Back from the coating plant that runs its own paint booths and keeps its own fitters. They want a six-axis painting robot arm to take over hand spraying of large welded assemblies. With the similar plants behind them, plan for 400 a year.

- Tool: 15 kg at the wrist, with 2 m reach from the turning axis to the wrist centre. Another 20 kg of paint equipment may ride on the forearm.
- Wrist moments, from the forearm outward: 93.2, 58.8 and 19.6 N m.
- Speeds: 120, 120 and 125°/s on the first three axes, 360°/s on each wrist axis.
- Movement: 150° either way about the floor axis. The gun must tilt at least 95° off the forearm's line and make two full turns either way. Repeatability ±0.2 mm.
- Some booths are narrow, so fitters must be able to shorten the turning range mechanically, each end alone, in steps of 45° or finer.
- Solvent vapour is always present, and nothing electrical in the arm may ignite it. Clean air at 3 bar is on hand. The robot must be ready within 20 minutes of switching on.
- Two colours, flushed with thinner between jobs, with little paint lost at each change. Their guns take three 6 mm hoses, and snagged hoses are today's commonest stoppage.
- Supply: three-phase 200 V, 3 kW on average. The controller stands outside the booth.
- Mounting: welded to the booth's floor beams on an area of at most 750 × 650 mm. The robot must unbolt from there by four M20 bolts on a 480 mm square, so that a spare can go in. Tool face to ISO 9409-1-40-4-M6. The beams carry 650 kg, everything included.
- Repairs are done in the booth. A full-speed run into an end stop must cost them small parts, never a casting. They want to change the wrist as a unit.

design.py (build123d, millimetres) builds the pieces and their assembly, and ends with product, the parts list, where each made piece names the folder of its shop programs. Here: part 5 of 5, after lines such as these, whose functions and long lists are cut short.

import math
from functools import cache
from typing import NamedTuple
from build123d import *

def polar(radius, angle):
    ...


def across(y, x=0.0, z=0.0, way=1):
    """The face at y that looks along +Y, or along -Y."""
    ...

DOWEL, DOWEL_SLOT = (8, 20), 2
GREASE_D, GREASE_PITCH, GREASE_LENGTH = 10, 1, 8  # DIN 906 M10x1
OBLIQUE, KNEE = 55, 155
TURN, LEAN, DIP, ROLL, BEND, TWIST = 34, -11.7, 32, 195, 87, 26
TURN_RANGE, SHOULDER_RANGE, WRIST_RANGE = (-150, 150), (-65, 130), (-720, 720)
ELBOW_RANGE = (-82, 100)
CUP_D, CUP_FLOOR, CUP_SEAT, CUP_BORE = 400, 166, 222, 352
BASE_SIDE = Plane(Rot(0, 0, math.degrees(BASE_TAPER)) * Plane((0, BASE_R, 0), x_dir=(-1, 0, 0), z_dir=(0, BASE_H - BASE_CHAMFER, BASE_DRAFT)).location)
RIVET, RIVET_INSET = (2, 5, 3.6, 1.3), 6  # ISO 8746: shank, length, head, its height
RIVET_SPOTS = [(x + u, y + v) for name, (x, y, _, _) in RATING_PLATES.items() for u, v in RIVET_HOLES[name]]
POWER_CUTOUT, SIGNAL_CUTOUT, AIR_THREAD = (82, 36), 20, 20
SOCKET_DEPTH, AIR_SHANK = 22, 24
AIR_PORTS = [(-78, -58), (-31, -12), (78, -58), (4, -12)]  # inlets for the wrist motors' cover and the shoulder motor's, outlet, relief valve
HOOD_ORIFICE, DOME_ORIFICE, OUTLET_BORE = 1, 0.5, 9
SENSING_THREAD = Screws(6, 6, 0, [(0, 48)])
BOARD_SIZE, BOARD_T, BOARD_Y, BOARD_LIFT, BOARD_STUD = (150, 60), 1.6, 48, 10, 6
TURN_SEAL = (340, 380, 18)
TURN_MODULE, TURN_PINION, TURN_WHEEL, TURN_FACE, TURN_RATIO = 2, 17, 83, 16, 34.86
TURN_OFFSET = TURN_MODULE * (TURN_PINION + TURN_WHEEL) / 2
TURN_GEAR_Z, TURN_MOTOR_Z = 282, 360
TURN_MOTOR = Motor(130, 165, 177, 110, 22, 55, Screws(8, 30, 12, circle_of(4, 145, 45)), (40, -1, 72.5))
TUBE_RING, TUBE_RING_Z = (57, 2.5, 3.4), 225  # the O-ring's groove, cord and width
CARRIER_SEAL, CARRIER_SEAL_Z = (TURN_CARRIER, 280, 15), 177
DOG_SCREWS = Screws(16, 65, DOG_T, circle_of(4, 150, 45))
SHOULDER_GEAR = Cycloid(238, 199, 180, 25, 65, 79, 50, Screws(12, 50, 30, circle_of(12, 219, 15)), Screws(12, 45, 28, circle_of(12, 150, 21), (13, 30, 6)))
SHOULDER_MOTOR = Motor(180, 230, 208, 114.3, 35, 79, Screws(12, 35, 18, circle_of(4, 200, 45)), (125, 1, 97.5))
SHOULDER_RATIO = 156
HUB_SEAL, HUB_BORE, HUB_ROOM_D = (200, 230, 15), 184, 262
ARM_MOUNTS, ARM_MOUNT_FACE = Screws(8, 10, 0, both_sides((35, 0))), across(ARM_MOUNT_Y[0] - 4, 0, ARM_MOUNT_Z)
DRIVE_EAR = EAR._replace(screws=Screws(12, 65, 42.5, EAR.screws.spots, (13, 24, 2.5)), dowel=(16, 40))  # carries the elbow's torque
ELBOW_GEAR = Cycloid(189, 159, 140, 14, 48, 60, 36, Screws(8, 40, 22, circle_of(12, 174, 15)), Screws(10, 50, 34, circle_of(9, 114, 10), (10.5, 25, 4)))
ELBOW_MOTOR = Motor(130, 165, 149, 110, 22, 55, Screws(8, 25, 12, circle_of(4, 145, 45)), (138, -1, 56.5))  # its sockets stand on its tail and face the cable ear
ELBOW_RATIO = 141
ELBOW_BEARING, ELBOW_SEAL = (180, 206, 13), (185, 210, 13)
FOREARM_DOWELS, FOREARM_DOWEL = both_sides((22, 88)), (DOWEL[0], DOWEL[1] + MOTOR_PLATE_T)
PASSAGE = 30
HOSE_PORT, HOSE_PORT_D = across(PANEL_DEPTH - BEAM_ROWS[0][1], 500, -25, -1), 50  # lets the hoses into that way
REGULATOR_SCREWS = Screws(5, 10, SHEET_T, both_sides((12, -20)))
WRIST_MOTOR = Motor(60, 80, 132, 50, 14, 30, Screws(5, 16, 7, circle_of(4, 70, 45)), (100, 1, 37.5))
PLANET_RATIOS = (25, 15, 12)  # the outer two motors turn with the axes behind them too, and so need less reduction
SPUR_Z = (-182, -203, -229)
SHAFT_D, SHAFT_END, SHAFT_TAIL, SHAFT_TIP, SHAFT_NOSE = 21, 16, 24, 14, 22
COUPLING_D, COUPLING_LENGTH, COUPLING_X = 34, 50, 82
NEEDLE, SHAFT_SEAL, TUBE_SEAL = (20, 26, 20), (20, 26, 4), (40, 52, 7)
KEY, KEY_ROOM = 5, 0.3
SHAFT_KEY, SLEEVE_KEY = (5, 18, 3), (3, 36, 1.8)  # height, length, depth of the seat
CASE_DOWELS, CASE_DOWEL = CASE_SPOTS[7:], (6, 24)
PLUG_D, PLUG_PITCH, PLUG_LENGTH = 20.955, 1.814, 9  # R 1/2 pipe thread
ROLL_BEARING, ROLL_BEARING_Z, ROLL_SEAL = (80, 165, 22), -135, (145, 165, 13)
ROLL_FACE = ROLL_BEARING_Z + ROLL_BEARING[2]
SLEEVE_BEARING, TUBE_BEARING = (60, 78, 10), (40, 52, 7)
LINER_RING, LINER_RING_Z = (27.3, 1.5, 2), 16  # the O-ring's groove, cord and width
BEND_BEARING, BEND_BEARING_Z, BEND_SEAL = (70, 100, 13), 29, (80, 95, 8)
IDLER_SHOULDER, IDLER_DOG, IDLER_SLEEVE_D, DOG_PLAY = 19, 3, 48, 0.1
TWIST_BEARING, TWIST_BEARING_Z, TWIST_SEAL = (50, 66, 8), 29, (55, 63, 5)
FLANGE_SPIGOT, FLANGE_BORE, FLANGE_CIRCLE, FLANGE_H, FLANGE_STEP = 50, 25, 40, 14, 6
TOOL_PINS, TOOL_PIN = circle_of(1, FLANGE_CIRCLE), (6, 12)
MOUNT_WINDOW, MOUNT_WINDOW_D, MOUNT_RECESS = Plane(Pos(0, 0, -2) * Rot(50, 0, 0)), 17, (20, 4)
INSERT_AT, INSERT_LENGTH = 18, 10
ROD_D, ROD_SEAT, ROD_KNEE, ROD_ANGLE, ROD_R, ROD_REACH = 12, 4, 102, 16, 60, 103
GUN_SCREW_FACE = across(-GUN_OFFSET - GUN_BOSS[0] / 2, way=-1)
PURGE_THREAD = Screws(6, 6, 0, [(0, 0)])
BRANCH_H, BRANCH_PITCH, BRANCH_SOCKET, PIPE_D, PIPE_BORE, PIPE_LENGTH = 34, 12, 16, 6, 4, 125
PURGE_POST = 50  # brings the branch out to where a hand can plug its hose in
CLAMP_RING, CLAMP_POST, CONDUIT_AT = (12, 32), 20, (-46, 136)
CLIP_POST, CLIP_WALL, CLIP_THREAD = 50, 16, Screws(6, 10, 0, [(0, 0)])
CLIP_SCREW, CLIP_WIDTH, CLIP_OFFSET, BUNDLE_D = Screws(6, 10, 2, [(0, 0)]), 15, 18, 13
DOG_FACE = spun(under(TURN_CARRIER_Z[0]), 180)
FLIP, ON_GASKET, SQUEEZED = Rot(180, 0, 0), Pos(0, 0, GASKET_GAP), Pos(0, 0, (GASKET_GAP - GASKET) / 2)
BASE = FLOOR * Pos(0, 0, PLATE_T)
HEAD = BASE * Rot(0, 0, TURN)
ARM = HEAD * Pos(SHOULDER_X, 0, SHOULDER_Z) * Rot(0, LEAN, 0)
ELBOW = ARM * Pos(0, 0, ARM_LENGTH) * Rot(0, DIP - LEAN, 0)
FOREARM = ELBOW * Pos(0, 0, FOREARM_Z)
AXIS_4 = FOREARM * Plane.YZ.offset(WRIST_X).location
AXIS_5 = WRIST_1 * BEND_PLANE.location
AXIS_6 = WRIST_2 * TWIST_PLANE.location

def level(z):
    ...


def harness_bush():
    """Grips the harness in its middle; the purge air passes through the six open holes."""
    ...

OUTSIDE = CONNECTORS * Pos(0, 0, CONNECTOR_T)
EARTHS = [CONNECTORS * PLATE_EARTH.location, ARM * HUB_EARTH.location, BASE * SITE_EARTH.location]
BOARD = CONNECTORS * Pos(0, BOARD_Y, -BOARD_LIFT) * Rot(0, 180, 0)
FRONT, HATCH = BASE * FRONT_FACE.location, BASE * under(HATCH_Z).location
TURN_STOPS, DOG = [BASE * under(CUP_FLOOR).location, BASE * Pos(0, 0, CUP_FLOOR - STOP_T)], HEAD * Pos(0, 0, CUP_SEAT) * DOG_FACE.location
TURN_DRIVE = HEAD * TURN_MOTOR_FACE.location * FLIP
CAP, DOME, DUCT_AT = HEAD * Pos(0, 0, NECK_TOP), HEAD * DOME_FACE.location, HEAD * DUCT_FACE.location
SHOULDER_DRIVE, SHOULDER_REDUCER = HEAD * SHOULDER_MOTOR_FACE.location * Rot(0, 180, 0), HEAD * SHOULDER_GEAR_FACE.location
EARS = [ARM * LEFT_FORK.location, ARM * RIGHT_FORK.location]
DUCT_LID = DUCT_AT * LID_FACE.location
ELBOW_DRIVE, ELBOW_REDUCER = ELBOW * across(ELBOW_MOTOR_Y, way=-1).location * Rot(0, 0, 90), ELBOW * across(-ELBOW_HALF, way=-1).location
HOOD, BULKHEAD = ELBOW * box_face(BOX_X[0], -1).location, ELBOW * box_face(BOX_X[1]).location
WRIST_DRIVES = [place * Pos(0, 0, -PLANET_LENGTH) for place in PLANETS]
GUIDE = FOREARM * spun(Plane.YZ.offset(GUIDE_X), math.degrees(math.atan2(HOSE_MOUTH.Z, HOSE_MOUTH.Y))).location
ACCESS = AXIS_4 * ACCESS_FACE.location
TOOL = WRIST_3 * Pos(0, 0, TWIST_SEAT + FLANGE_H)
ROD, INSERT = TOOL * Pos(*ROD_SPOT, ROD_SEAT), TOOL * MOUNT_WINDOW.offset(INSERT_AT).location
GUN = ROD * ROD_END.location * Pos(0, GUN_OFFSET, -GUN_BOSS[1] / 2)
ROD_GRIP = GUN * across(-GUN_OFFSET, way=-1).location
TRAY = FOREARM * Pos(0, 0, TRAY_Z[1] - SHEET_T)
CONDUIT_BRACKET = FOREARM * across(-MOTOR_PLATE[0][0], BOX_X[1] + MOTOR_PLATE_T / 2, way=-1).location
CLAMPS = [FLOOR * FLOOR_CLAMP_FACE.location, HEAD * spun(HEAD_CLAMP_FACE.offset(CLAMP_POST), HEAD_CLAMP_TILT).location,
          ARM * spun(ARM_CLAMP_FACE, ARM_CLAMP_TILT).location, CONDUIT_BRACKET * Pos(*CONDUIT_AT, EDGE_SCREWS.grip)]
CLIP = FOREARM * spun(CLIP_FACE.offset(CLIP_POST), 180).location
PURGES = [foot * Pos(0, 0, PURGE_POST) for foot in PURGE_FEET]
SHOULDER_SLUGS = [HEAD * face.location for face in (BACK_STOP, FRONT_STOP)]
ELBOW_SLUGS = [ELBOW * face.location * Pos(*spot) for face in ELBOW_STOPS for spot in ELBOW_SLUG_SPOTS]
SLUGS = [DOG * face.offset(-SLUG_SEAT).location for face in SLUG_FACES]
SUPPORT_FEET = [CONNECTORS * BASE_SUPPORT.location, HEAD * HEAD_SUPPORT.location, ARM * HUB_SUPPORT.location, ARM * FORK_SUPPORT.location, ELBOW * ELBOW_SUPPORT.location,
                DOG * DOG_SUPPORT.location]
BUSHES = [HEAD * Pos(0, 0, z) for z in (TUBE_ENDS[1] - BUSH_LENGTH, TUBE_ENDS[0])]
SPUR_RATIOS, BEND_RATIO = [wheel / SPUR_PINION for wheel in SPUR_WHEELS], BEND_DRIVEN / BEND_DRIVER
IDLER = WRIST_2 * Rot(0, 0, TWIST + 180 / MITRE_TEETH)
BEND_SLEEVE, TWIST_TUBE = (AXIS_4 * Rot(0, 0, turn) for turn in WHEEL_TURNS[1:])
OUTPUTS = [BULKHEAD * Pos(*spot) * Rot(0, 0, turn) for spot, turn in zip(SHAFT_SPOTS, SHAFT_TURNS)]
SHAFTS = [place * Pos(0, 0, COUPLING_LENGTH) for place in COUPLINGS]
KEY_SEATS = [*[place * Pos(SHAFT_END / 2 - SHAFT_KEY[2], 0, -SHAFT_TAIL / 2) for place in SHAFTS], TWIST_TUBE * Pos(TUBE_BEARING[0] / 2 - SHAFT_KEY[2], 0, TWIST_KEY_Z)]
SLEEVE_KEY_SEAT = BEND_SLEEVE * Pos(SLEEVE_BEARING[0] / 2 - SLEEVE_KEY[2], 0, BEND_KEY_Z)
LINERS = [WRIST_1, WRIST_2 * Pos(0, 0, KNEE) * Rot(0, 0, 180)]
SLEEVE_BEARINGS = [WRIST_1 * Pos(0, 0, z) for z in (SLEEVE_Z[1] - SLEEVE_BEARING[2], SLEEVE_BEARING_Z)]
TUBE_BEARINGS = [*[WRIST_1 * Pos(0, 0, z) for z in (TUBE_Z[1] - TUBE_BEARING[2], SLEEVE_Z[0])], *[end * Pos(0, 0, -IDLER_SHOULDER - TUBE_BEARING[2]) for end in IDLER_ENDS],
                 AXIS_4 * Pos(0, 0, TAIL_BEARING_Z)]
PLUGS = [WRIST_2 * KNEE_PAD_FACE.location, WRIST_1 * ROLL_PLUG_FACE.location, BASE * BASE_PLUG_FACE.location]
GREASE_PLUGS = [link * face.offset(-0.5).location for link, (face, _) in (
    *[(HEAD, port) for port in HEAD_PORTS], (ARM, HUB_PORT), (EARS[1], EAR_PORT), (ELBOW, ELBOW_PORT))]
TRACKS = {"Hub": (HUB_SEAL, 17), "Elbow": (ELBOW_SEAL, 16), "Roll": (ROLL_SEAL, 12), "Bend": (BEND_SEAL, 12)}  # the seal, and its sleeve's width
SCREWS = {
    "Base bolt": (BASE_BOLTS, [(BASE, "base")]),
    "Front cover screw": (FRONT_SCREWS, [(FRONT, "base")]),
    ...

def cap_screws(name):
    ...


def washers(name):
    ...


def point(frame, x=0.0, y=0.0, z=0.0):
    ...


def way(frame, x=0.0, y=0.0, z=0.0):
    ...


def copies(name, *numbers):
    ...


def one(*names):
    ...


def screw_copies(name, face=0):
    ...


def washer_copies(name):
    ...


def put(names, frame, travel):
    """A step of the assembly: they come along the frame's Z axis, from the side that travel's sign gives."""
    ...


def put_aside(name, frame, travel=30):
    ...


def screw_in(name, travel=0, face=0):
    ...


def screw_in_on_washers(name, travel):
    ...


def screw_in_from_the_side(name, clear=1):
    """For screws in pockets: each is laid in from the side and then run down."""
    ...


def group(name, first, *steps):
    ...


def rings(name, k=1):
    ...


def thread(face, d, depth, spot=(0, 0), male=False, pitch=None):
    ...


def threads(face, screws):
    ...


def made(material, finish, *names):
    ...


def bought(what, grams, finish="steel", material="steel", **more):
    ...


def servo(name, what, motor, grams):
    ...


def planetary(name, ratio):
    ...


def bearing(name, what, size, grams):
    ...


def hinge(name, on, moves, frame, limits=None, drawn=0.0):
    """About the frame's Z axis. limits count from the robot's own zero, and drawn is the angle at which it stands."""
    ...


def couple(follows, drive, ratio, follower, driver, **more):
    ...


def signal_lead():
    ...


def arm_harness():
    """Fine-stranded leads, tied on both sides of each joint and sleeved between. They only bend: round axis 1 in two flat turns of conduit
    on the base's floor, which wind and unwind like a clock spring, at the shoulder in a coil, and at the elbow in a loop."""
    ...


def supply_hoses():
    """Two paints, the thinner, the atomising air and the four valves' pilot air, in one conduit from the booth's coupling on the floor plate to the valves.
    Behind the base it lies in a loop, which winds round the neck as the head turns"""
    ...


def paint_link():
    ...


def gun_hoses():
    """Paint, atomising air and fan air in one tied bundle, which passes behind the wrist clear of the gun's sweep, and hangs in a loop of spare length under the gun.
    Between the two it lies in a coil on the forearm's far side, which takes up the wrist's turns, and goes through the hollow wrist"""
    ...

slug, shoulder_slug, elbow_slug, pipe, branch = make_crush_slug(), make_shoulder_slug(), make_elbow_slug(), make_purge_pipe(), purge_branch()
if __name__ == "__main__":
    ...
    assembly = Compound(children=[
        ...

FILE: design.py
        *[place * Pos(0, 0, BRANCH_H - BRANCH_SOCKET) * pipe for place in PURGES],  # Purge pipe
        *[place * harness_bush() for place in BUSHES],  # Harness bush
        *washers("Shoulder output"),  # Shoulder output washer
        *washers("Drive ear"),  # Drive ear washer
        *washers("Elbow output"),  # Elbow output washer
        *cap_screws("Base bolt"),  # Base bolt
        *cap_screws("Front cover screw"),  # Front cover screw
        *cap_screws("Connector plate screw"),  # Connector plate screw
        *cap_screws("Bottom cover screw"),  # Bottom cover screw
        *cap_screws("Power socket screw"),  # Power socket screw
        *cap_screws("Signal socket screw"),  # Signal socket screw
        *cap_screws("Earth screw"),  # Earth screw
        *cap_screws("Site earth screw"),  # Site earth screw
        *cap_screws("Board screw"),  # Board screw
        *cap_screws("Stop screw"),  # Stop screw
        *cap_screws("Turn case screw"),  # Turn case screw
        *cap_screws("Turn output screw"),  # Turn output screw
        *cap_screws("Dog screw"),  # Dog screw
        *cap_screws("Turn motor screw"),  # Turn motor screw
        *cap_screws("Turn pinion screw"),  # Turn pinion screw
        *cap_screws("Turn cover screw"),  # Turn cover screw
        *cap_screws("Shoulder case screw"),  # Shoulder case screw
        *cap_screws("Shoulder output screw"),  # Shoulder output screw
        *cap_screws("Shoulder motor screw"),  # Shoulder motor screw
        *cap_screws("Shoulder pinion screw"),  # Shoulder pinion screw
        *cap_screws("Shoulder cover screw"),  # Shoulder cover screw
        *cap_screws("Duct screw"),  # Duct screw
        *cap_screws("Duct lid screw"),  # Duct lid screw
        *cap_screws("Ear screw"),  # Ear screw
        *cap_screws("Drive ear screw"),  # Drive ear screw
        *cap_screws("Elbow case screw"),  # Elbow case screw
        *cap_screws("Elbow output screw"),  # Elbow output screw
        *cap_screws("Elbow motor screw"),  # Elbow motor screw
        *cap_screws("Elbow pinion screw"),  # Elbow pinion screw
        *cap_screws("Wrist reducer screw"),  # Wrist reducer screw
        *cap_screws("Wrist motor screw"),  # Wrist motor screw
        *cap_screws("Wrist cover screw"),  # Wrist cover screw
        *cap_screws("Forearm screw"),  # Forearm screw
        *cap_screws("Gear case screw"),  # Gear case screw
        *cap_screws("Access cover screw"),  # Access cover screw
        *cap_screws("Roll bearing screw"),  # Roll bearing screw
        *cap_screws("Roll gear screw"),  # Roll gear screw
        *cap_screws("Bend bearing screw"),  # Bend bearing screw
        *cap_screws("Bend bevel screw"),  # Bend bevel screw
        *cap_screws("Twist bearing screw"),  # Twist bearing screw
        *cap_screws("Flange screw"),  # Flange screw
        *cap_screws("Tool screw"),  # Tool screw
        *cap_screws("Valve screw"),  # Valve screw
        *cap_screws("Regulator foot screw"),  # Regulator foot screw
        *cap_screws("Regulator screw"),  # Regulator screw
        *cap_screws("Conduit bracket screw"),  # Conduit bracket screw
        *cap_screws("Clamp screw"),  # Clamp screw
        *cap_screws("Clip screw"),  # Clip screw
        *cap_screws("Base support screw"),  # Base support screw
        *cap_screws("Support screw"),  # Support screw
    ])

    WRIST_AXES = ("roll", "bend", "twist")
    RIVETS = copies("Plate rivet", *range(1, len(RIVET_SPOTS) + 1))
    LINER_HALVES = [copies("Liner half", 1, 2), ["Long liner half-1", "Liner half-3"]]
    BLUE = "#1746a6 paint"
    TURN_REDUCER = f"hollow cycloidal reducer RV-200C, {TURN_RATIO}:1, 1960 N m, with main bearings and centre gear"
    SHOULDER_UNIT = f"cycloidal reducer RV-160N, {SHOULDER_RATIO}:1, 1600 N m, with main bearings and input gear"
    ELBOW_UNIT = f"cycloidal reducer RV-80N, {ELBOW_RATIO}:1, 784 N m, with main bearings and input gear"
    SPRAY_GUN = f"automatic air spray gun, opened by its atomising air, with swivel fittings and {ROD_D} mm mounting bore"

    pieces = {
        **made("cast iron", BLUE, "Base"),
        **made("ductile iron", BLUE, "Head"),
        **made("aluminium A356", BLUE, "Turn motor cover", "Shoulder motor cover", "Cable duct", "Lower arm", "Cable ear", "Drive ear", "Elbow housing",
               "Wrist motor cover", "Forearm", "Gear case", "Roll housing", "Bend housing"),
        **made("mild steel S235", "light grey paint", "Floor plate"),
        **made("mild steel S235", BLUE, "Front cover", "Bottom cover", "Connector plate"),
        **made("alloy steel 42CrMo4", "blackened steel", "Turn stop", "Turn dog"),
        **made("aluminium 1050-H14", "aluminium", "Crush slug", "Shoulder slug", "Elbow slug"),
        **made("steel C45", "blackened steel", "Sleeve spacer", "Idler sleeve", "Cable tube"),
        **made("steel C45", "steel", "Roll quill", "Bend quill", "Twist quill"),
        **made("aluminium 6061-T6", BLUE, "Access cover", "Seal ring", "Nose ring", "Duct lid"),
        **made("aluminium 6061-T6", "aluminium", "Motor plate", "Conduit bracket", "Purge pipe", "Guide bush"),
        **made("aluminium 5052-H32", "aluminium", "Type plate", "Rating plate"),
        **made("stainless steel 304", "stainless steel", "Cable support", "Valve tray", "Regulator bracket", "Tool flange", "Sleeve shim", "Tube shim", "Bevel shim",
               "Sleeve end shim", "Idler end shim", "Hose guide", "Gun rod"),
        **made("alloy steel 42CrMo4", "steel", "Roll shaft", "Bend shaft", "Twist shaft"),
        **made("alloy steel 42CrMo4", "steel", "Turn pinion", "Wrist pinion", "Roll gear", "Bend gear", "Twist gear", "Bend sleeve", "Twist tube", "Idler bevel", "Bend bevel", "Twist bevel"),
        **made("brass C360", "brass", "Gun mount", "Liner half", "Long liner half"),
        **made("rubber FKM", "black rubber", "Front gasket", "Bottom gasket", "Back gasket", "Turn cover gasket", "Shoulder cover gasket", "Wrist cover gasket",
               "Access gasket", "Duct gasket"),
        **made("acetal (POM)", "white plastic", "Glide disc"),
        **made("FR4", "green plastic", "Battery board"),
        **servo("Turn", "2 kW, 9.55 N m, up to 4000 rpm", TURN_MOTOR, 8400),
        **servo("Shoulder", "2.9 kW, 18.6 N m, up to 4000 rpm", SHOULDER_MOTOR, 19500),
        **servo("Elbow", "1 kW, 4.77 N m, up to 4000 rpm", ELBOW_MOTOR, 6100),
        **servo("Wrist", "600 W, 1.91 N m, up to 6000 rpm", WRIST_MOTOR, 2200),
        "Turn reducer case": bought(TURN_REDUCER, 15500, "blackened steel"),
        "Turn reducer carrier": bought(TURN_REDUCER, 35000, threads=threads(DOG_FACE, DOG_SCREWS)),
        "Turn reducer gear": bought(TURN_REDUCER, 3900),
        "Shoulder reducer case": bought(SHOULDER_UNIT, 6500, "blackened steel"),
        "Shoulder reducer carrier": bought(SHOULDER_UNIT, 15600, threads=threads(level(SHOULDER_GEAR.output), SHOULDER_GEAR.output_screws)),
        "Shoulder reducer gear": bought(SHOULDER_UNIT, 750),
        "Elbow reducer case": bought(ELBOW_UNIT, 3000, "blackened steel"),
        "Elbow reducer carrier": bought(ELBOW_UNIT, 6300, threads=threads(level(ELBOW_GEAR.output), ELBOW_GEAR.output_screws)),
        "Elbow reducer gear": bought(ELBOW_UNIT, 330),
        **planetary("Roll", PLANET_RATIOS[0]), **planetary("Bend", PLANET_RATIOS[1]), **planetary("Twist", PLANET_RATIOS[2]),
        **bearing("Elbow bearing", "sealed thin-section ball bearing, C3 clearance,", ELBOW_BEARING, 640),
        **bearing("Roll bearing", "crossed roller bearing with mounting holes", ROLL_BEARING, 2600),
        **bearing("Bend bearing", "crossed roller bearing RB7013,", BEND_BEARING, 350),
        **bearing("Twist bearing", "crossed roller bearing RA5008,", TWIST_BEARING, 80),
        **bearing("Sleeve bearing", "ball bearing 61812,", SLEEVE_BEARING, 105),
        **bearing("Tube bearing", "ball bearing 61808,", TUBE_BEARING, 33),
        "Needle bearing": bought("drawn cup needle bearing HK2020", 24),
        **{name: bought("FKM radial shaft seal {}x{}x{}".format(*size), grams, "black rubber", "rubber FKM") for name, size, grams in (
            ("Turn seal", TURN_SEAL, 600), ("Hub seal", HUB_SEAL, 220), ("Roll seal", ROLL_SEAL, 70), ("Bend seal", BEND_SEAL, 24), ("Twist seal", TWIST_SEAL, 7),
            ("Elbow seal", ELBOW_SEAL, 150), ("Shaft seal", SHAFT_SEAL, 2), ("Tube seal", TUBE_SEAL, 10), ("Carrier seal", CARRIER_SEAL, 280))},
        **{f"{name} wear sleeve": bought(f"hardened thin-wall wear sleeve for shaft {seal[0]}, {width} wide", round(0.007 * seal[0] * width), "stainless steel", "stainless steel")
           for name, (seal, width) in TRACKS.items()},
        **{name: bought(f"circlip DIN 471 for shaft {d}", grams, "blackened steel", "spring steel", flexible=True) for name, d, grams in (
            ("Pinion circlip", SHAFT_TIP, 1), ("Bend circlip", SLEEVE_BEARING[0], 13), ("Twist circlip", TUBE_BEARING[0], 6))},
        "Shaft coupling": bought(f"rigid clamp coupling {SHAFT_END}x{COUPLING_D}x{COUPLING_LENGTH} with keyway and four M5 screws, 90 N m", 260, "blackened steel"),
        "Shaft key": bought("parallel key DIN 6885 A {}x{}x{}".format(KEY, *SHAFT_KEY), 3),
        "Gear key": bought("parallel key DIN 6885-3 A {}x{}x{}".format(KEY, *SLEEVE_KEY), 4),
        **{name: {"bought": "ISO2338 {}x{}".format(*size)} for name, size in (
            ("Dowel", DOWEL), ("Drive ear dowel", DRIVE_EAR.dowel), ("Forearm dowel", FOREARM_DOWEL), ("Gear case dowel", CASE_DOWEL), ("Tool pin", TOOL_PIN))},
        "Base washer": {"bought": "ISO7089 M20", "finish": "blackened steel"},
        "Drive ear washer": {"bought": "ISO7089 M12", "finish": "blackened steel"},
        "Shoulder output washer": bought("heavy washer DIN 7349 13x30x6, hardened", 27, "blackened steel"),
        "Elbow output washer": bought("heavy washer DIN 7349 10.5x25x4, hardened", 13, "blackened steel"),
        "Plate rivet": bought("grooved pin with round head ISO 8746 {}x{}".format(*RIVET), 0.2, "zinc steel"),
        "Blanking screw": {"bought": "ISO7380 M{}x{}".format(*ARM_MOUNTS), "finish": BLUE},
        "Rod set screw": {"bought": "ISO4026 M8x10"},
        "Pipe plug": bought("taper pipe plug DIN 906 R 1/2", 18, BLUE, threads=[thread(Plane.XY, PLUG_D, PLUG_LENGTH, male=True, pitch=PLUG_PITCH)]),
        "Grease plug": bought("taper plug DIN 906 M10x1", 3, BLUE, threads=[thread(Plane.XY, GREASE_D, GREASE_LENGTH, male=True, pitch=GREASE_PITCH)]),

        "Tube O-ring": bought("FKM O-ring {}x{}".format(*TUBE_RING), 2, "black rubber", "rubber FKM"),
        "Liner O-ring": bought("FKM O-ring {:.0f}x{}".format(*LINER_RING), 0.3, "black rubber", "rubber FKM"),
        "Hose grommet": bought(f"open push-in grommet for a {HOSE_PORT_D} mm hole", 6, "black rubber", "rubber NBR"),
        "Hose insert": bought(f"slit cable insert {MOUNT_WINDOW_D}x{INSERT_LENGTH}, one hole of {BUNDLE_D}", 3, "black rubber", "rubber NBR"),
        "Hose clip": bought(f"P-clip for a bundle of {BUNDLE_D}, {CLIP_WIDTH} wide", 3, "black plastic", "PA6"),
        "Power socket": bought("sealed heavy-duty bulkhead socket size 16B, 40 poles 500 V 16 A", 260, "grey paint", "aluminium"),
        "Signal socket": bought("sealed M23 flange socket, 17 poles 125 V 8 A", 55, "nickel", "brass"),
        **{name: bought(f"sealed bulkhead {what}", 90, "nickel", "brass", threads=[thread(Plane.XY, AIR_THREAD, AIR_SHANK, male=True, pitch=1.5)]) for name, what in (
            ("Air inlet", f"push-in fitting, 16 mm to 6 mm tube, with a {HOOD_ORIFICE} mm orifice"), ("Shoulder air inlet", f"push-in fitting, 16 mm to 6 mm tube, with a {DOME_ORIFICE} mm orifice"),
            ("Air outlet", f"check valve for a 16 mm tube, {OUTLET_BORE} mm bore, opens at 0.1 bar"), ("Relief valve", "relief valve, opens at 0.45 bar"))},
        "Sensing fitting": bought("straight push-in fitting for a 6 mm tube, M6, with sealing ring", 8, "nickel", "brass", threads=[thread(Plane.XY, *SENSING_THREAD[:2], male=True)]),
        "Air fitting nut": bought("bulkhead nut M20x1.5", 8, "nickel", "brass", threads=[thread(level(5), AIR_THREAD, 5, pitch=1.5)]),
        "Earth lock washer": bought("serrated lock washer DIN 6798 A 6.4", 0.4, "zinc steel", "spring steel"),
        "Board post": bought("hexagon spacer M4x10, male and female", 3, "brass", "brass", threads=[thread(Plane.XY, 4, BOARD_STUD, male=True), thread(level(BOARD_LIFT), 4, 8)]),
        "Clamp post": bought(f"hexagon spacer M8x{CLAMP_POST}, male and female", 36, "zinc steel", threads=[thread(Plane.XY, 8, 8, male=True), thread(level(CLAMP_POST), 8, 10)]),
        **{name: bought(f"hexagon spacer M6x{length}, male and female", 0.64 * length, "zinc steel", threads=[thread(Plane.XY, *stud[:2], male=True), thread(level(length), stud.d, 12)])
           for name, length, stud in (("Purge post", PURGE_POST, PURGE_THREAD), ("Clip post", CLIP_POST, CLIP_THREAD))},
        "Conduit clamp": bought("hinged clamp for corrugated conduit of 32 bore", 22, "black plastic", "PA6"),
        "Supply coupling": bought("multi-tube coupling for four 8 mm and four 4 mm hoses, 10 bar", 70, "black plastic", "acetal (POM)"),
        "Purge branch": bought("Y push-in fitting for two 6 mm tubes, on a blind M6 stud", 14, "nickel", "brass", threads=[thread(Plane.XY, *PURGE_THREAD[:2], male=True)]),
        "Harness bush": bought("slit multi-hole cable insert 52x20, one hole of 21 and six of 8", 40, "black rubber", "rubber NBR"),
        "Valve spacer": bought("spacer sleeve 6.4x12x30", 19, "stainless steel", "stainless steel"),
        "Valve block": bought("air-piloted colour change valve block, two colours, thinner and air, 10 bar", 2900, "stainless steel", "stainless steel"),
        "Paint regulator": bought("paint pressure regulator, 10 bar", 900, "stainless steel", "stainless steel", threads=threads(Plane.XY, REGULATOR_SCREWS)),
        "Spray gun": bought(SPRAY_GUN, 420, "#1d3f48 paint", "aluminium", threads=[thread(GUN_SCREW_FACE, 8, 8)]),
        "Air cap": bought(SPRAY_GUN, 60, "chrome", "brass"),
        **{name: {"bought": f"ISO{10642 if screws.countersunk else 4762} M{screws.d}x{screws.length}", "finish": BLUE if screws.countersunk else "blackened steel"}
           for name, (screws, _) in SCREWS.items()},
    }

    bodies = {
        "base": one("Base"),
        "head": [*one("Head", "Turn reducer carrier", "Turn dog", "Cable tube", "Turn stator", "Turn cover gasket", "Turn motor cover", "Shoulder reducer case", "Shoulder stator",
                      "Shoulder cover gasket", "Shoulder motor cover", "Cable duct", "Hub seal", "Clamp post", "Harness bush", "Tube O-ring", "Duct gasket", "Duct lid"),
                 *one("Purge post", "Purge branch", "Purge pipe"), *copies("Grease plug", 1, 2), *copies("Dowel", 1, 2), *copies("Crush slug", 1, 2), *copies("Shoulder slug", 1, 2),
                 *copies("Cable support", 2, 6), "Harness bush-2", "Conduit clamp-2"],
        "lower arm": [*one("Lower arm", "Shoulder reducer carrier", "Cable ear", "Drive ear", "Elbow bearing outer ring", "Elbow reducer carrier"),
                      *one("Hub wear sleeve", "Elbow seal"), *copies("Cable support", 3, 4), *copies("Dowel", 3, 4), *copies("Drive ear dowel", 1, 2), *copies("Grease plug", 3, 4),
                      *washer_copies("Shoulder output"), *washer_copies("Drive ear"), *washer_copies("Elbow output"), *copies("Blanking screw", 1, 2), "Conduit clamp-3", "Earth lock washer-2"],
        "forearm": [*one("Elbow housing", "Elbow bearing inner ring", "Elbow reducer case", "Elbow stator", "Motor plate", "Wrist cover gasket", "Wrist motor cover", "Forearm", "Gear case",
                         "Access gasket", "Access cover", "Roll bearing outer ring", "Roll seal", "Valve tray", "Valve block", "Regulator bracket", "Paint regulator", "Conduit bracket"),
                    *copies("Forearm dowel", 1, 2), *copies("Wrist stator", 1, 2, 3), *one("Roll reducer case", "Bend reducer case", "Twist reducer case"), *copies("Needle bearing", *range(1, 7)),
                    *one("Roll quill", "Bend quill", "Twist quill", "Tube seal", "Gear case dowel", "Hose guide", "Guide bush", "Elbow wear sleeve"), *copies("Shaft seal", 1, 2, 3),
                    *one("Hose grommet", "Clip post", "Hose clip"), "Tube bearing outer ring-5",
                    *copies("Valve spacer", 1, 2, 3, 4), *copies("Elbow slug", 1, 2, 3, 4), "Grease plug-5", "Purge post-2", "Purge branch-2", "Purge pipe-2", "Cable support-5", "Conduit clamp-4"],
        "roll housing": [*one("Roll housing", "Roll gear", "Roll bearing inner ring", "Bend bearing outer ring", "Seal ring", "Bend seal", "Roll wear sleeve", "Sleeve end shim"),
                         *copies("Sleeve bearing outer ring", 1, 2), *LINER_HALVES[0], *copies("Liner O-ring", 1, 2), "Pipe plug-2"],
        "bend housing": [*one("Bend housing", "Bend bevel", "Bend bearing inner ring", "Twist bearing outer ring", "Nose ring", "Twist seal", "Pipe plug", "Bend wear sleeve", "Idler end shim"),
                         *copies("Tube bearing outer ring", 3, 4), *LINER_HALVES[1], *copies("Liner O-ring", 3, 4)],
        "flange": one("Tool flange", "Twist bevel", "Bevel shim", "Twist bearing inner ring", "Tool pin", "Gun mount", "Gun rod", "Spray gun", "Air cap", "Rod set screw", "Hose insert"),
        "centre gear": one("Turn reducer gear"),
        "turn rotor": one("Turn rotor", "Turn pinion"),
        "shoulder rotor": one("Shoulder rotor", "Shoulder reducer gear"),
        "elbow rotor": one("Elbow rotor", "Elbow reducer gear"),
        "bend sleeve": [*one("Bend sleeve", "Bend circlip", "Gear key"), *copies("Sleeve bearing inner ring", 1, 2), *copies("Sleeve spacer", 1, 2), *copies("Sleeve shim", 1, 2),
                        *copies("Tube bearing outer ring", 1, 2)],
        "twist tube": [*one("Twist tube", "Twist circlip"), "Shaft key-4", *copies("Tube shim", 1, 2, 3, 4), *copies("Tube bearing inner ring", 1, 2, 5)],
        "bend gear": one("Bend gear"),
        "twist gear": one("Twist gear"),
        "rear idler": ["Idler bevel-1", "Tube bearing inner ring-3"],
        "front idler": ["Idler bevel-2", "Idler sleeve-1", "Tube bearing inner ring-4"],
    }
    for k, axis in enumerate(WRIST_AXES, 1):
        bodies[f"{axis} shaft"] = [f"{axis.title()} shaft-1", f"{axis.title()} reducer output-1", f"Shaft coupling-{k}", f"Wrist pinion-{k}", f"Pinion circlip-{k}", f"Shaft key-{k}"]
        bodies[f"{axis} rotor"] = [f"Wrist rotor-{k}", f"{axis.title()} reducer input-1"]
    for name, (_, faces) in SCREWS.items():
        for k, (_, body) in enumerate(faces):
            bodies[body] += screw_copies(name, k)

    connector_steps = group(
        "connector plate", "Connector plate-1",
        put(one("Power socket", "Signal socket"), OUTSIDE, 50), screw_in("Power socket screw", 50), screw_in("Signal socket screw", 50),
        put(one("Air inlet", "Shoulder air inlet", "Air outlet", "Relief valve", "Sensing fitting"), OUTSIDE, 60), put(copies("Air fitting nut", 1, 2, 3, 4), OUTSIDE, -30),
        put("Earth lock washer-1", EARTHS[0], 20), screw_in("Earth screw"),
        put("Cable support-1", SUPPORT_FEET[0], 30), screw_in("Base support screw", 110),
        put(copies("Board post", 1, 2, 3, 4), BOARD, 110), put("Battery board-1", BOARD, 110), screw_in("Board screw", 110))

    def motor_steps(name, gear, frame):
        return group(f"{name.lower()} motor", one(f"{name} stator", f"{name} rotor"), put(gear, frame, 100), screw_in(f"{name} pinion screw"))

    def reducer(name):
        return one(f"{name} reducer case", f"{name} reducer carrier")

    def gearmotor_steps(k):
        n = k + 1
        return [group(f"{WRIST_AXES[k]} gearmotor", [f"{WRIST_AXES[k].title()} reducer {part}-1" for part in ("case", "input", "output")],
                      put([f"Wrist stator-{n}", f"Wrist rotor-{n}"], BULKHEAD, -50), screw_in("Wrist motor screw", 150, k), put(f"Shaft coupling-{n}", BULKHEAD, 40)),
                put(f"@{WRIST_AXES[k]} gearmotor", BULKHEAD, -320), screw_in("Wrist reducer screw", 90, k)]

    def shaft_steps(k):
        shaft = f"{WRIST_AXES[k]} shaft"
        return [group(shaft, f"{shaft.capitalize()}-1", put_aside(f"Shaft key-{k + 1}", SHAFTS[k])), put(f"@{shaft}", BULKHEAD, 60)]

    def quill_steps(k):
        name = f"{WRIST_AXES[k]} quill"
        return [group(name, f"{name.capitalize()}-1", put(f"Needle bearing-{2 * k + 1}", BULKHEAD, -40), put(f"Shaft seal-{k + 1}", BULKHEAD, -20),
                      put(f"Needle bearing-{2 * k + 2}", BULKHEAD, 40)), put(f"@{name}", BULKHEAD, 100)]

    def support_steps(k):
        return [put(f"Cable support-{k + 1}", SUPPORT_FEET[k], 200), screw_in("Support screw", 160, k - 1)]

    def purge_steps(n):
        return [put(f"Purge {part}-{n}", PURGES[n - 1], 250) for part in ("post", "branch", "pipe")]

    def liner_steps(n):
        rear, front = LINER_HALVES[n - 1]
        return group(f"liner {n}", rear, put(front, LINERS[n - 1], 30), {"put": copies("Liner O-ring", 2 * n - 1, 2 * n), "in_place": "opened"})

    stand_steps = group(
        "stand", "Base-1",
        put("Carrier seal-1", BASE, 150), put([*reducer("Turn"), "Turn reducer gear-1"], BASE, 150), screw_in("Turn case screw", 120), put("Turn seal-1", BASE, 50),
        group("tube", "Cable tube-1", {"put": ["Tube O-ring-1"], "in_place": "opened"}), group("head", "Head-1", put("@tube", BASE, -160)),
        put("@head", BASE, 200), screw_in("Turn output screw", 320),
        group("dog", "Turn dog-1", *[put(f"Crush slug-{k}", place, 80) for k, place in enumerate(SLUGS, 1)]), put("@dog", DOG, 200), screw_in("Dog screw", 220),
        *[step for k in range(2) for step in (put(f"Turn stop-{k + 1}", DOG, 190), screw_in("Stop screw", 210, k))], *support_steps(5),
        *[put(f"Shoulder slug-{k}", place, 140) for k, place in enumerate(SHOULDER_SLUGS, 1)], put("Pipe plug-3", PLUGS[2], 120),
        put("Glide disc-1", HATCH, 40), put("Bottom gasket-1", HATCH, 30), put("Bottom cover-1", HATCH, 30), screw_in("Bottom cover screw"),
        put(one("Type plate", "Rating plate"), BASE * BASE_SIDE.location, 120), put(RIVETS, BASE * BASE_SIDE.location, 120),
        put("Earth lock washer-3", BASE, 60), screw_in("Site earth screw", 60))

    elbow_steps = group(
        "elbow", "Elbow housing-1",
        put(reducer("Elbow"), ELBOW_REDUCER, 40), screw_in("Elbow case screw", 90),
        motor_steps("Elbow", "Elbow reducer gear-1", ELBOW_DRIVE), put("@elbow motor", ELBOW_DRIVE, -280), screw_in("Elbow motor screw", 200),
        *[put(f"Elbow slug-{k}", place, 30) for k, place in enumerate(ELBOW_SLUGS, 1)],
        put("Elbow wear sleeve-1", EARS[0], 50), put("Cable support-5", EARS[0], 100), screw_in("Support screw", face=3),
        put(copies("Forearm dowel", 1, 2), BULKHEAD, 60), put("Motor plate-1", BULKHEAD, 60), *purge_steps(2),
        *[step for k in range(3) for step in gearmotor_steps(k)], *[step for k in range(3) for step in shaft_steps(k)],
        group("forearm", "Forearm-1", put("Guide bush-1", BULKHEAD, 100), {"put": ["Hose guide-1"], "path": [way(GUIDE, z=-280), way(GUIDE, -20), way(GUIDE, z=-510)]},
              *[step for k in range(3) for step in quill_steps(k)], put(one("Tube seal", "Gear case dowel"), BULKHEAD, 80),
              put("Hose grommet-1", FOREARM * HOSE_PORT.location, 40)),
        put("@forearm", BULKHEAD, 660), screw_in("Forearm screw", 290),
        put(copies("Wrist pinion", 1, 2, 3), BULKHEAD, 90), put(copies("Pinion circlip", 1, 2, 3), BULKHEAD, 70),
        put("Drive ear-1", EARS[1], 80), *screw_in_on_washers("Elbow output", 80))

    knee_steps = group(
        "knee", "Bend housing-1",
        group("idler", "Idler bevel-1", put(rings("Tube bearing", 3), AXIS_5, 30), put("Idler sleeve-1", AXIS_5, 30),
              group("front idler", "Idler bevel-2", put(rings("Tube bearing", 4), AXIS_5, -30)), put("@front idler", AXIS_5, 30),
              liner_steps(2), put("@liner 2", AXIS_5, 150)),
        put("Bend wear sleeve-1", AXIS_5, -30), put("@idler", AXIS_5, -120), put("Idler end shim-1", AXIS_5, -30),
        group("seal ring", "Seal ring-1", put("Bend seal-1", AXIS_5, 20)), put("@seal ring", AXIS_5, -60),
        put(rings("Bend bearing"), AXIS_5, -50), put("Bend bevel-1", AXIS_5, -50), screw_in("Bend bevel screw"),
        put("Twist bevel-1", AXIS_6, 60), put("Bevel shim-1", AXIS_6, 40), put(rings("Twist bearing"), AXIS_6, 40),
        group("nose ring", "Nose ring-1", put("Twist seal-1", AXIS_6, 20)), put("@nose ring", AXIS_6, 20), screw_in("Twist bearing screw"),
        put("Tool flange-1", AXIS_6, 30), screw_in("Flange screw", 70), put("Pipe plug-1", PLUGS[0], 40))

    wrist_steps = group(
        "wrist", "Gear case-1",
        put(rings("Roll bearing"), AXIS_4, 50), screw_in("Roll bearing screw", 60), put("Roll seal-1", AXIS_4, 20),
        group("roll housing", "Roll housing-1", put("Roll wear sleeve-1", AXIS_4, -30)), put("@roll housing", AXIS_4, 30),
        group("hollow shafts", "Bend sleeve-1", put("Sleeve shim-1", AXIS_4, -180), put(rings("Sleeve bearing"), AXIS_4, -180), put("Sleeve spacer-1", AXIS_4, -170),
              put(rings("Sleeve bearing", 2), AXIS_4, -120), put("Sleeve spacer-2", AXIS_4, -110), put("Sleeve shim-2", AXIS_4, -60), put_aside("Gear key-1", BEND_SLEEVE),
              put(rings("Tube bearing"), AXIS_4, 20), put("Tube shim-1", AXIS_4, 20), put("Twist tube-1", AXIS_4, 230),
              put(rings("Tube bearing", 2), AXIS_4, -60), put("Tube shim-2", AXIS_4, -50), put_aside("Shaft key-4", TWIST_TUBE), liner_steps(1), put("@liner 1", AXIS_4, 30)),
        put("@hollow shafts", AXIS_4, -200), put("Sleeve end shim-1", AXIS_4, -150), put("Roll gear-1", AXIS_4, -150), screw_in("Roll gear screw", 140),
        put("Bend gear-1", AXIS_4, -100), put("Bend circlip-1", AXIS_4, -60), put("Twist gear-1", AXIS_4, -50),
        put("Tube shim-3", AXIS_4, -30), put(rings("Tube bearing", 5), AXIS_4, -30), put("Tube shim-4", AXIS_4, -20), put("Twist circlip-1", AXIS_4, -20),
        knee_steps, put("@knee", AXIS_5, 60), *screw_in_from_the_side("Bend bearing screw", 6),
        put("Access gasket-1", ACCESS, 20), put("Access cover-1", ACCESS, 20), screw_in("Access cover screw"), put("Pipe plug-2", PLUGS[1], 50))

    order = [
        stand_steps, connector_steps, elbow_steps, wrist_steps,
        {"put": ["Floor plate-1"]}, put("@stand", BASE, 100), put(copies("Base washer", 1, 2, 3, 4), BASE, 280), *screw_in_from_the_side("Base bolt"),
        put(reducer("Shoulder"), SHOULDER_REDUCER, 280), screw_in("Shoulder case screw", 280),
        motor_steps("Shoulder", "Shoulder reducer gear-1", SHOULDER_DRIVE), put("@shoulder motor", DOME, 300), screw_in("Shoulder motor screw", 250),
        *purge_steps(1),
        group("lower arm", "Lower arm-1", put("Hub wear sleeve-1", DUCT_AT, 40), put(copies("Drive ear dowel", 1, 2), DUCT_AT, 40), put(copies("Blanking screw", 1, 2), DUCT_AT, -40)),
        put("@lower arm", SHOULDER_REDUCER, 320), *screw_in_on_washers("Shoulder output", 200),
        *support_steps(2),
        put("Earth lock washer-2", EARTHS[1], 160), screw_in("Earth screw", 160, 1),
        put(copies("Dowel", 1, 2), DUCT_AT, 30), put(copies("Dowel", 3, 4), EARS[0], 30),
        {"put": ["@elbow"], "path": [way(EARS[1], z=22), way(ARM, z=250)]}, *screw_in_on_washers("Drive ear", 130),
        put("@wrist", AXIS_4, 240), *screw_in_from_the_side("Gear case screw"),
        group("duct", "Cable duct-1", put("Hub seal-1", DUCT_AT, -30)), put("@duct", DUCT_AT, 60), screw_in("Duct screw", 120),
        put("Back gasket-1", OUTSIDE, 100), put("@connector plate", OUTSIDE, 180), screw_in("Connector plate screw", 90),
        # The harness is drawn through the empty windows, the open tube and the loose cable ear. It is tied to supports 2 and 4 outside, and they go in with it.
        # The ear hangs aside on it until the elbow's plugs are made.
        group("cable ear", "Cable ear-1", put(rings("Elbow bearing"), EARS[0], -40), put("Elbow seal-1", EARS[0], -30)),
        *support_steps(3), put("@cable ear", EARS[0], 50), screw_in("Ear screw", 130),
        *support_steps(1), {"put": ["Harness bush-1"], "path": [way(HEAD, z=60), way(HEAD, -TURN_OFFSET), way(HEAD, z=200)]},
        {"put": ["Harness bush-2"], "path": [way(BASE, z=-80), way(BASE, 320)]},
        motor_steps("Turn", "Turn pinion-1", TURN_DRIVE), put("@turn motor", BASE, 400), screw_in("Turn motor screw", 400),
        *[put(f"Grease plug-{k}", place, 40) for k, place in enumerate(GREASE_PLUGS, 1)],
        put("Duct gasket-1", DUCT_LID, 30), put("Duct lid-1", DUCT_LID, 30), screw_in("Duct lid screw"),
        put("Front gasket-1", FRONT, 30), put("Front cover-1", FRONT, 30), screw_in("Front cover screw"),
        put("Turn cover gasket-1", CAP, 60), put("Turn motor cover-1", CAP, 60), screw_in("Turn cover screw", 70),
        put("Shoulder cover gasket-1", DOME, 200), put("Shoulder motor cover-1", DOME, 200), screw_in("Shoulder cover screw", 270),
        put("Wrist cover gasket-1", HOOD, 130), put("Wrist motor cover-1", HOOD, 130), screw_in("Wrist cover screw", 200),
        put("Valve tray-1", TRAY, 50), put(copies("Valve spacer", 1, 2, 3, 4), TRAY, 40), put("Valve block-1", TRAY, 40), screw_in("Valve screw", 110),
        put("Regulator bracket-1", TRAY, 40), screw_in("Regulator foot screw", 50), put("Paint regulator-1", TRAY, 50), screw_in("Regulator screw"),
        put("Tool pin-1", TOOL, 20), group("gun bracket", "Gun mount-1", put("Gun rod-1", TOOL, 50)), put("@gun bracket", TOOL, 20), screw_in("Tool screw", 60),
        put("Hose insert-1", INSERT, 40), put(one("Spray gun", "Air cap"), GUN, 60), put("Rod set screw-1", ROD_GRIP, 30),
        put("Clip post-1", CLIP, 30), put("Hose clip-1", CLIP, 30), screw_in("Clip screw"),
        put("Conduit bracket-1", CONDUIT_BRACKET, 30), screw_in("Conduit bracket screw"), put("Clamp post-1", CLAMPS[1], 30),
        *[step for k, place in enumerate(CLAMPS) for step in (put(f"Conduit clamp-{k + 1}", place, 30), screw_in("Clamp screw", 80, k))],
        {"put": ["Supply coupling-1"], "path": [way(CLAMPS[0], 40), way(CLAMPS[0], z=80)]},
    ]

    product = {
        "name": "Six-axis painting robot",
        "yearly": 400,
        "pieces": pieces,
        "bodies": bodies,
        "joins": [
            *[[rivet, "Base-1", "press"] for rivet in RIVETS],
            *[[*one(a, b), "press"] for a, b in (
                ("Turn seal", "Base"), ("Carrier seal", "Base"), ("Hub seal", "Cable duct"), ("Roll seal", "Gear case"), ("Bend seal", "Seal ring"), ("Twist seal", "Nose ring"),
                ("Cable tube", "Head"), ("Tool pin", "Tool flange"), ("Elbow bearing outer ring", "Cable ear"), ("Elbow seal", "Cable ear"),
                ("Tube seal", "Forearm"), ("Gear case dowel", "Forearm"), ("Hose grommet", "Forearm"), ("Hub wear sleeve", "Lower arm"), ("Elbow wear sleeve", "Elbow housing"),
                ("Roll wear sleeve", "Roll housing"), ("Bend wear sleeve", "Bend housing"), ("Hose insert", "Gun mount"))],
            *[[f"Dowel-{k}", "Head-1" if k < 3 else "Lower arm-1", "press"] for k in range(1, 5)],
            *[[f"{name}-{k}", host, "press"] for name, host in (
                ("Drive ear dowel", "Lower arm-1"), ("Crush slug", "Turn dog-1"), ("Shoulder slug", "Head-1"), ("Harness bush", "Cable tube-1")) for k in (1, 2)],
            *[[f"Purge pipe-{k}", f"Purge branch-{k}", "press"] for k in (1, 2)],
            *[[copy, "Elbow housing-1", "press"] for copy in (*copies("Forearm dowel", 1, 2), *copies("Elbow slug", 1, 2, 3, 4))],
            *[[copy, f"{axis.title()} quill-1", "press"] for k, axis in enumerate(WRIST_AXES, 1) for copy in (*copies("Needle bearing", 2 * k - 1, 2 * k), f"Shaft seal-{k}")],
            *[[f"{axis.title()} quill-1", "Forearm-1", "glue"] for axis in WRIST_AXES],
            *[["Guide bush-1", copy, "glue"] for copy in one("Forearm", "Hose guide")],
            *[[*halves, "solder"] for halves in LINER_HALVES],
            ["Gun rod-1", "Gun mount-1", "solder"],  # silver brazed by torch
            *[[f"Shaft coupling-{k}", shaft, "clamp"] for k, axis in enumerate(WRIST_AXES, 1) for shaft in (f"{axis.title()} shaft-1", f"{axis.title()} reducer output-1")],
            *[[f"Idler bevel-{k}", f"Tube bearing inner ring-{k + 2}", "press"] for k in (1, 2)],
            ["Idler bevel-2", "Idler sleeve-1", "press"],
            ["Supply coupling-1", "Conduit clamp-1", "clamp"],
            ["Glide disc-1", "Bottom cover-1", "rests"],
        ],
        "joints": [
            hinge("turn", "base", "head", BASE * Pos(0, 0, CUP_SEAT), TURN_RANGE, TURN),
            hinge("shoulder", "head", "lower arm", ARM * across(0).location, SHOULDER_RANGE, LEAN),
            hinge("elbow", "lower arm", "forearm", ELBOW * across(0, way=-1).location, ELBOW_RANGE, LEAN - DIP),
            hinge("roll", "forearm", "roll housing", AXIS_4 * Pos(0, 0, ROLL_FACE), WRIST_RANGE),
            hinge("bend", "roll housing", "bend housing", AXIS_5, WRIST_RANGE),
            hinge("twist", "bend housing", "flange", AXIS_6, WRIST_RANGE),
            hinge("centre gear", "head", "centre gear", HEAD * Pos(0, 0, TURN_GEAR_Z)),
            hinge("turn rotor", "head", "turn rotor", TURN_DRIVE * FLIP),
            hinge("shoulder rotor", "head", "shoulder rotor", SHOULDER_DRIVE * FLIP),
            hinge("elbow rotor", "forearm", "elbow rotor", ELBOW_DRIVE),
            hinge("bend sleeve", "roll housing", "bend sleeve", SLEEVE_BEARINGS[0]),
            hinge("front idler", "bend housing", "front idler", IDLER * Pos(0, 0, KNEE - IDLER_SHOULDER)),
            hinge("rear idler", "roll housing", "rear idler", IDLER * Pos(0, 0, IDLER_SHOULDER)),
            hinge("bend gear", "forearm", "bend gear", AXIS_4 * Pos(0, 0, SPUR_Z[1])),
            hinge("twist gear", "forearm", "twist gear", AXIS_4 * Pos(0, 0, SPUR_Z[2])),
            hinge("twist tube", "roll housing", "twist tube", TUBE_BEARINGS[0]),
            *[hinge(f"{axis} shaft", "forearm", f"{axis} shaft", place) for axis, place in zip(WRIST_AXES, OUTPUTS)],
            *[hinge(f"{axis} rotor", "forearm", f"{axis} rotor", place) for axis, place in zip(WRIST_AXES, WRIST_DRIVES)],
        ],
        "loops": [
            {"between": ["rear idler", "front idler"], "at": point(IDLER, *polar(PASSAGE / 2 + 2, 120), KNEE / 2), "axis": way(AXIS_5, z=1)},
            {"between": ["twist gear", "twist tube"], "at": point(KEY_SEATS[-1]), "axis": way(AXIS_4, z=1)},
            {"between": ["bend gear", "bend sleeve"], "at": point(SLEEVE_KEY_SEAT), "axis": way(AXIS_4, z=1)},
        ],
        "couples": [
            couple("centre gear", "turn", TURN_RATIO - 1, *one("Turn reducer gear", "Turn reducer carrier"), unit=True),  # counted from the head, which turns with the carrier
            couple("turn rotor", "centre gear", -TURN_WHEEL / TURN_PINION, *one("Turn pinion", "Turn reducer gear")),
            couple("shoulder rotor", "shoulder", SHOULDER_RATIO, *one("Shoulder reducer gear", "Shoulder reducer carrier"), unit=True),
            couple("elbow rotor", "elbow", -ELBOW_RATIO, *one("Elbow reducer gear", "Elbow reducer carrier"), unit=True),
            couple("bend sleeve", "bend", BEND_RATIO, *one("Bend sleeve", "Bend bevel")),
            couple("front idler", "twist", 1, "Idler bevel-2", "Twist bevel-1"),
            couple("twist tube", "rear idler", 1, *one("Twist tube", "Idler bevel")),
            *[couple(f"{axis} shaft", drive, -SPUR_RATIOS[k - 1], f"Wrist pinion-{k}", f"{axis.title()} gear-1")
              for k, (axis, drive) in enumerate(zip(WRIST_AXES, ("roll", "bend gear", "twist gear")), 1)],
            *[couple(f"{axis} rotor", f"{axis} shaft", ratio, *one(f"{axis.title()} reducer input", f"{axis.title()} reducer output"), unit=True)
              for axis, ratio in zip(WRIST_AXES, PLANET_RATIOS)],
        ],
        # Main axes: the motor's torque through its gearing at 80 to 85 per cent, or the reducer's own rating if that is less.
        # The twist motor turns with the roll as well as with the bend
        "drives": [
            {"joint": "turn", "by": one("Turn stator", "Turn rotor"), "rated": 1300, "peak": 3900, "speed": 120, "brake": True},
            {"joint": "shoulder", "by": one("Shoulder stator", "Shoulder rotor"), "rated": 1600, "peak": 4000, "speed": 120, "brake": True},
            {"joint": "elbow", "by": one("Elbow stator", "Elbow rotor"), "rated": 560, "peak": 1650, "speed": 125, "brake": True},
            {"joint": "roll", "by": ["Wrist stator-1", "Wrist rotor-1"], "rated": 93.2, "peak": 165, "speed": 360, "brake": True},
            {"joint": "bend", "by": ["Wrist stator-2", "Wrist rotor-2"], "rated": 58.8, "peak": 120, "speed": 360, "brake": True, "with": "roll"},
            {"joint": "twist", "by": ["Wrist stator-3", "Wrist rotor-3"], "rated": 19.6, "peak": 40, "speed": 360, "brake": True, "with": "bend"},
        ],
        "tools": [{"on": "Tool flange-1", "at": point(TOOL), "payload_kg": 15}],
        "harnesses": [signal_lead(), arm_harness(), supply_hoses(), paint_link(), gun_hoses()],
        "order": order,
        "show": [
            {"move": {"turn": -34, "shoulder": 30, "elbow": 32, "roll": -25, "bend": -60, "twist": 60}, "seconds": 1.2},
            {"move": {"turn": -85, "shoulder": 48, "elbow": 62, "roll": 20, "bend": -130, "twist": 140}, "seconds": 1.2},
            {"move": {"turn": 20, "shoulder": 56, "elbow": 62, "roll": -40, "bend": -40, "twist": 45}, "seconds": 1.6},
            {"move": {"turn": -85, "shoulder": 58, "elbow": 50, "roll": 20, "bend": -130, "twist": 140}, "seconds": 1.6},
            {"move": {"turn": 70, "shoulder": 25, "elbow": 20, "roll": -70, "bend": 20, "twist": -10}, "seconds": 2},
            {"move": {"turn": 0, "shoulder": 0, "elbow": 0, "roll": 0, "bend": 0, "twist": 0}, "seconds": 1.2},
        ],
        "stands": False,
        "mounted": ["Floor plate-1"],  # welded to the booth's floor beams
        # 485 kg, plus 76 kg of floor plate and 6 kg of paint equipment
        "spec": {"grams": 567000, "volts": 200, "watts": 3000, "mates": [["Tool flange-1", f"PCD {FLANGE_CIRCLE}"], ["Base-1", "holes 480"]],
                 "flows": [{"of": "air", "bar": 0.45, "in": point(PURGES[1], z=BRANCH_H - BRANCH_SOCKET + PIPE_LENGTH + 2), "out": point(OUTSIDE, *AIR_PORTS[2], -AIR_SHANK - 3), "bore": 4}]},
    }
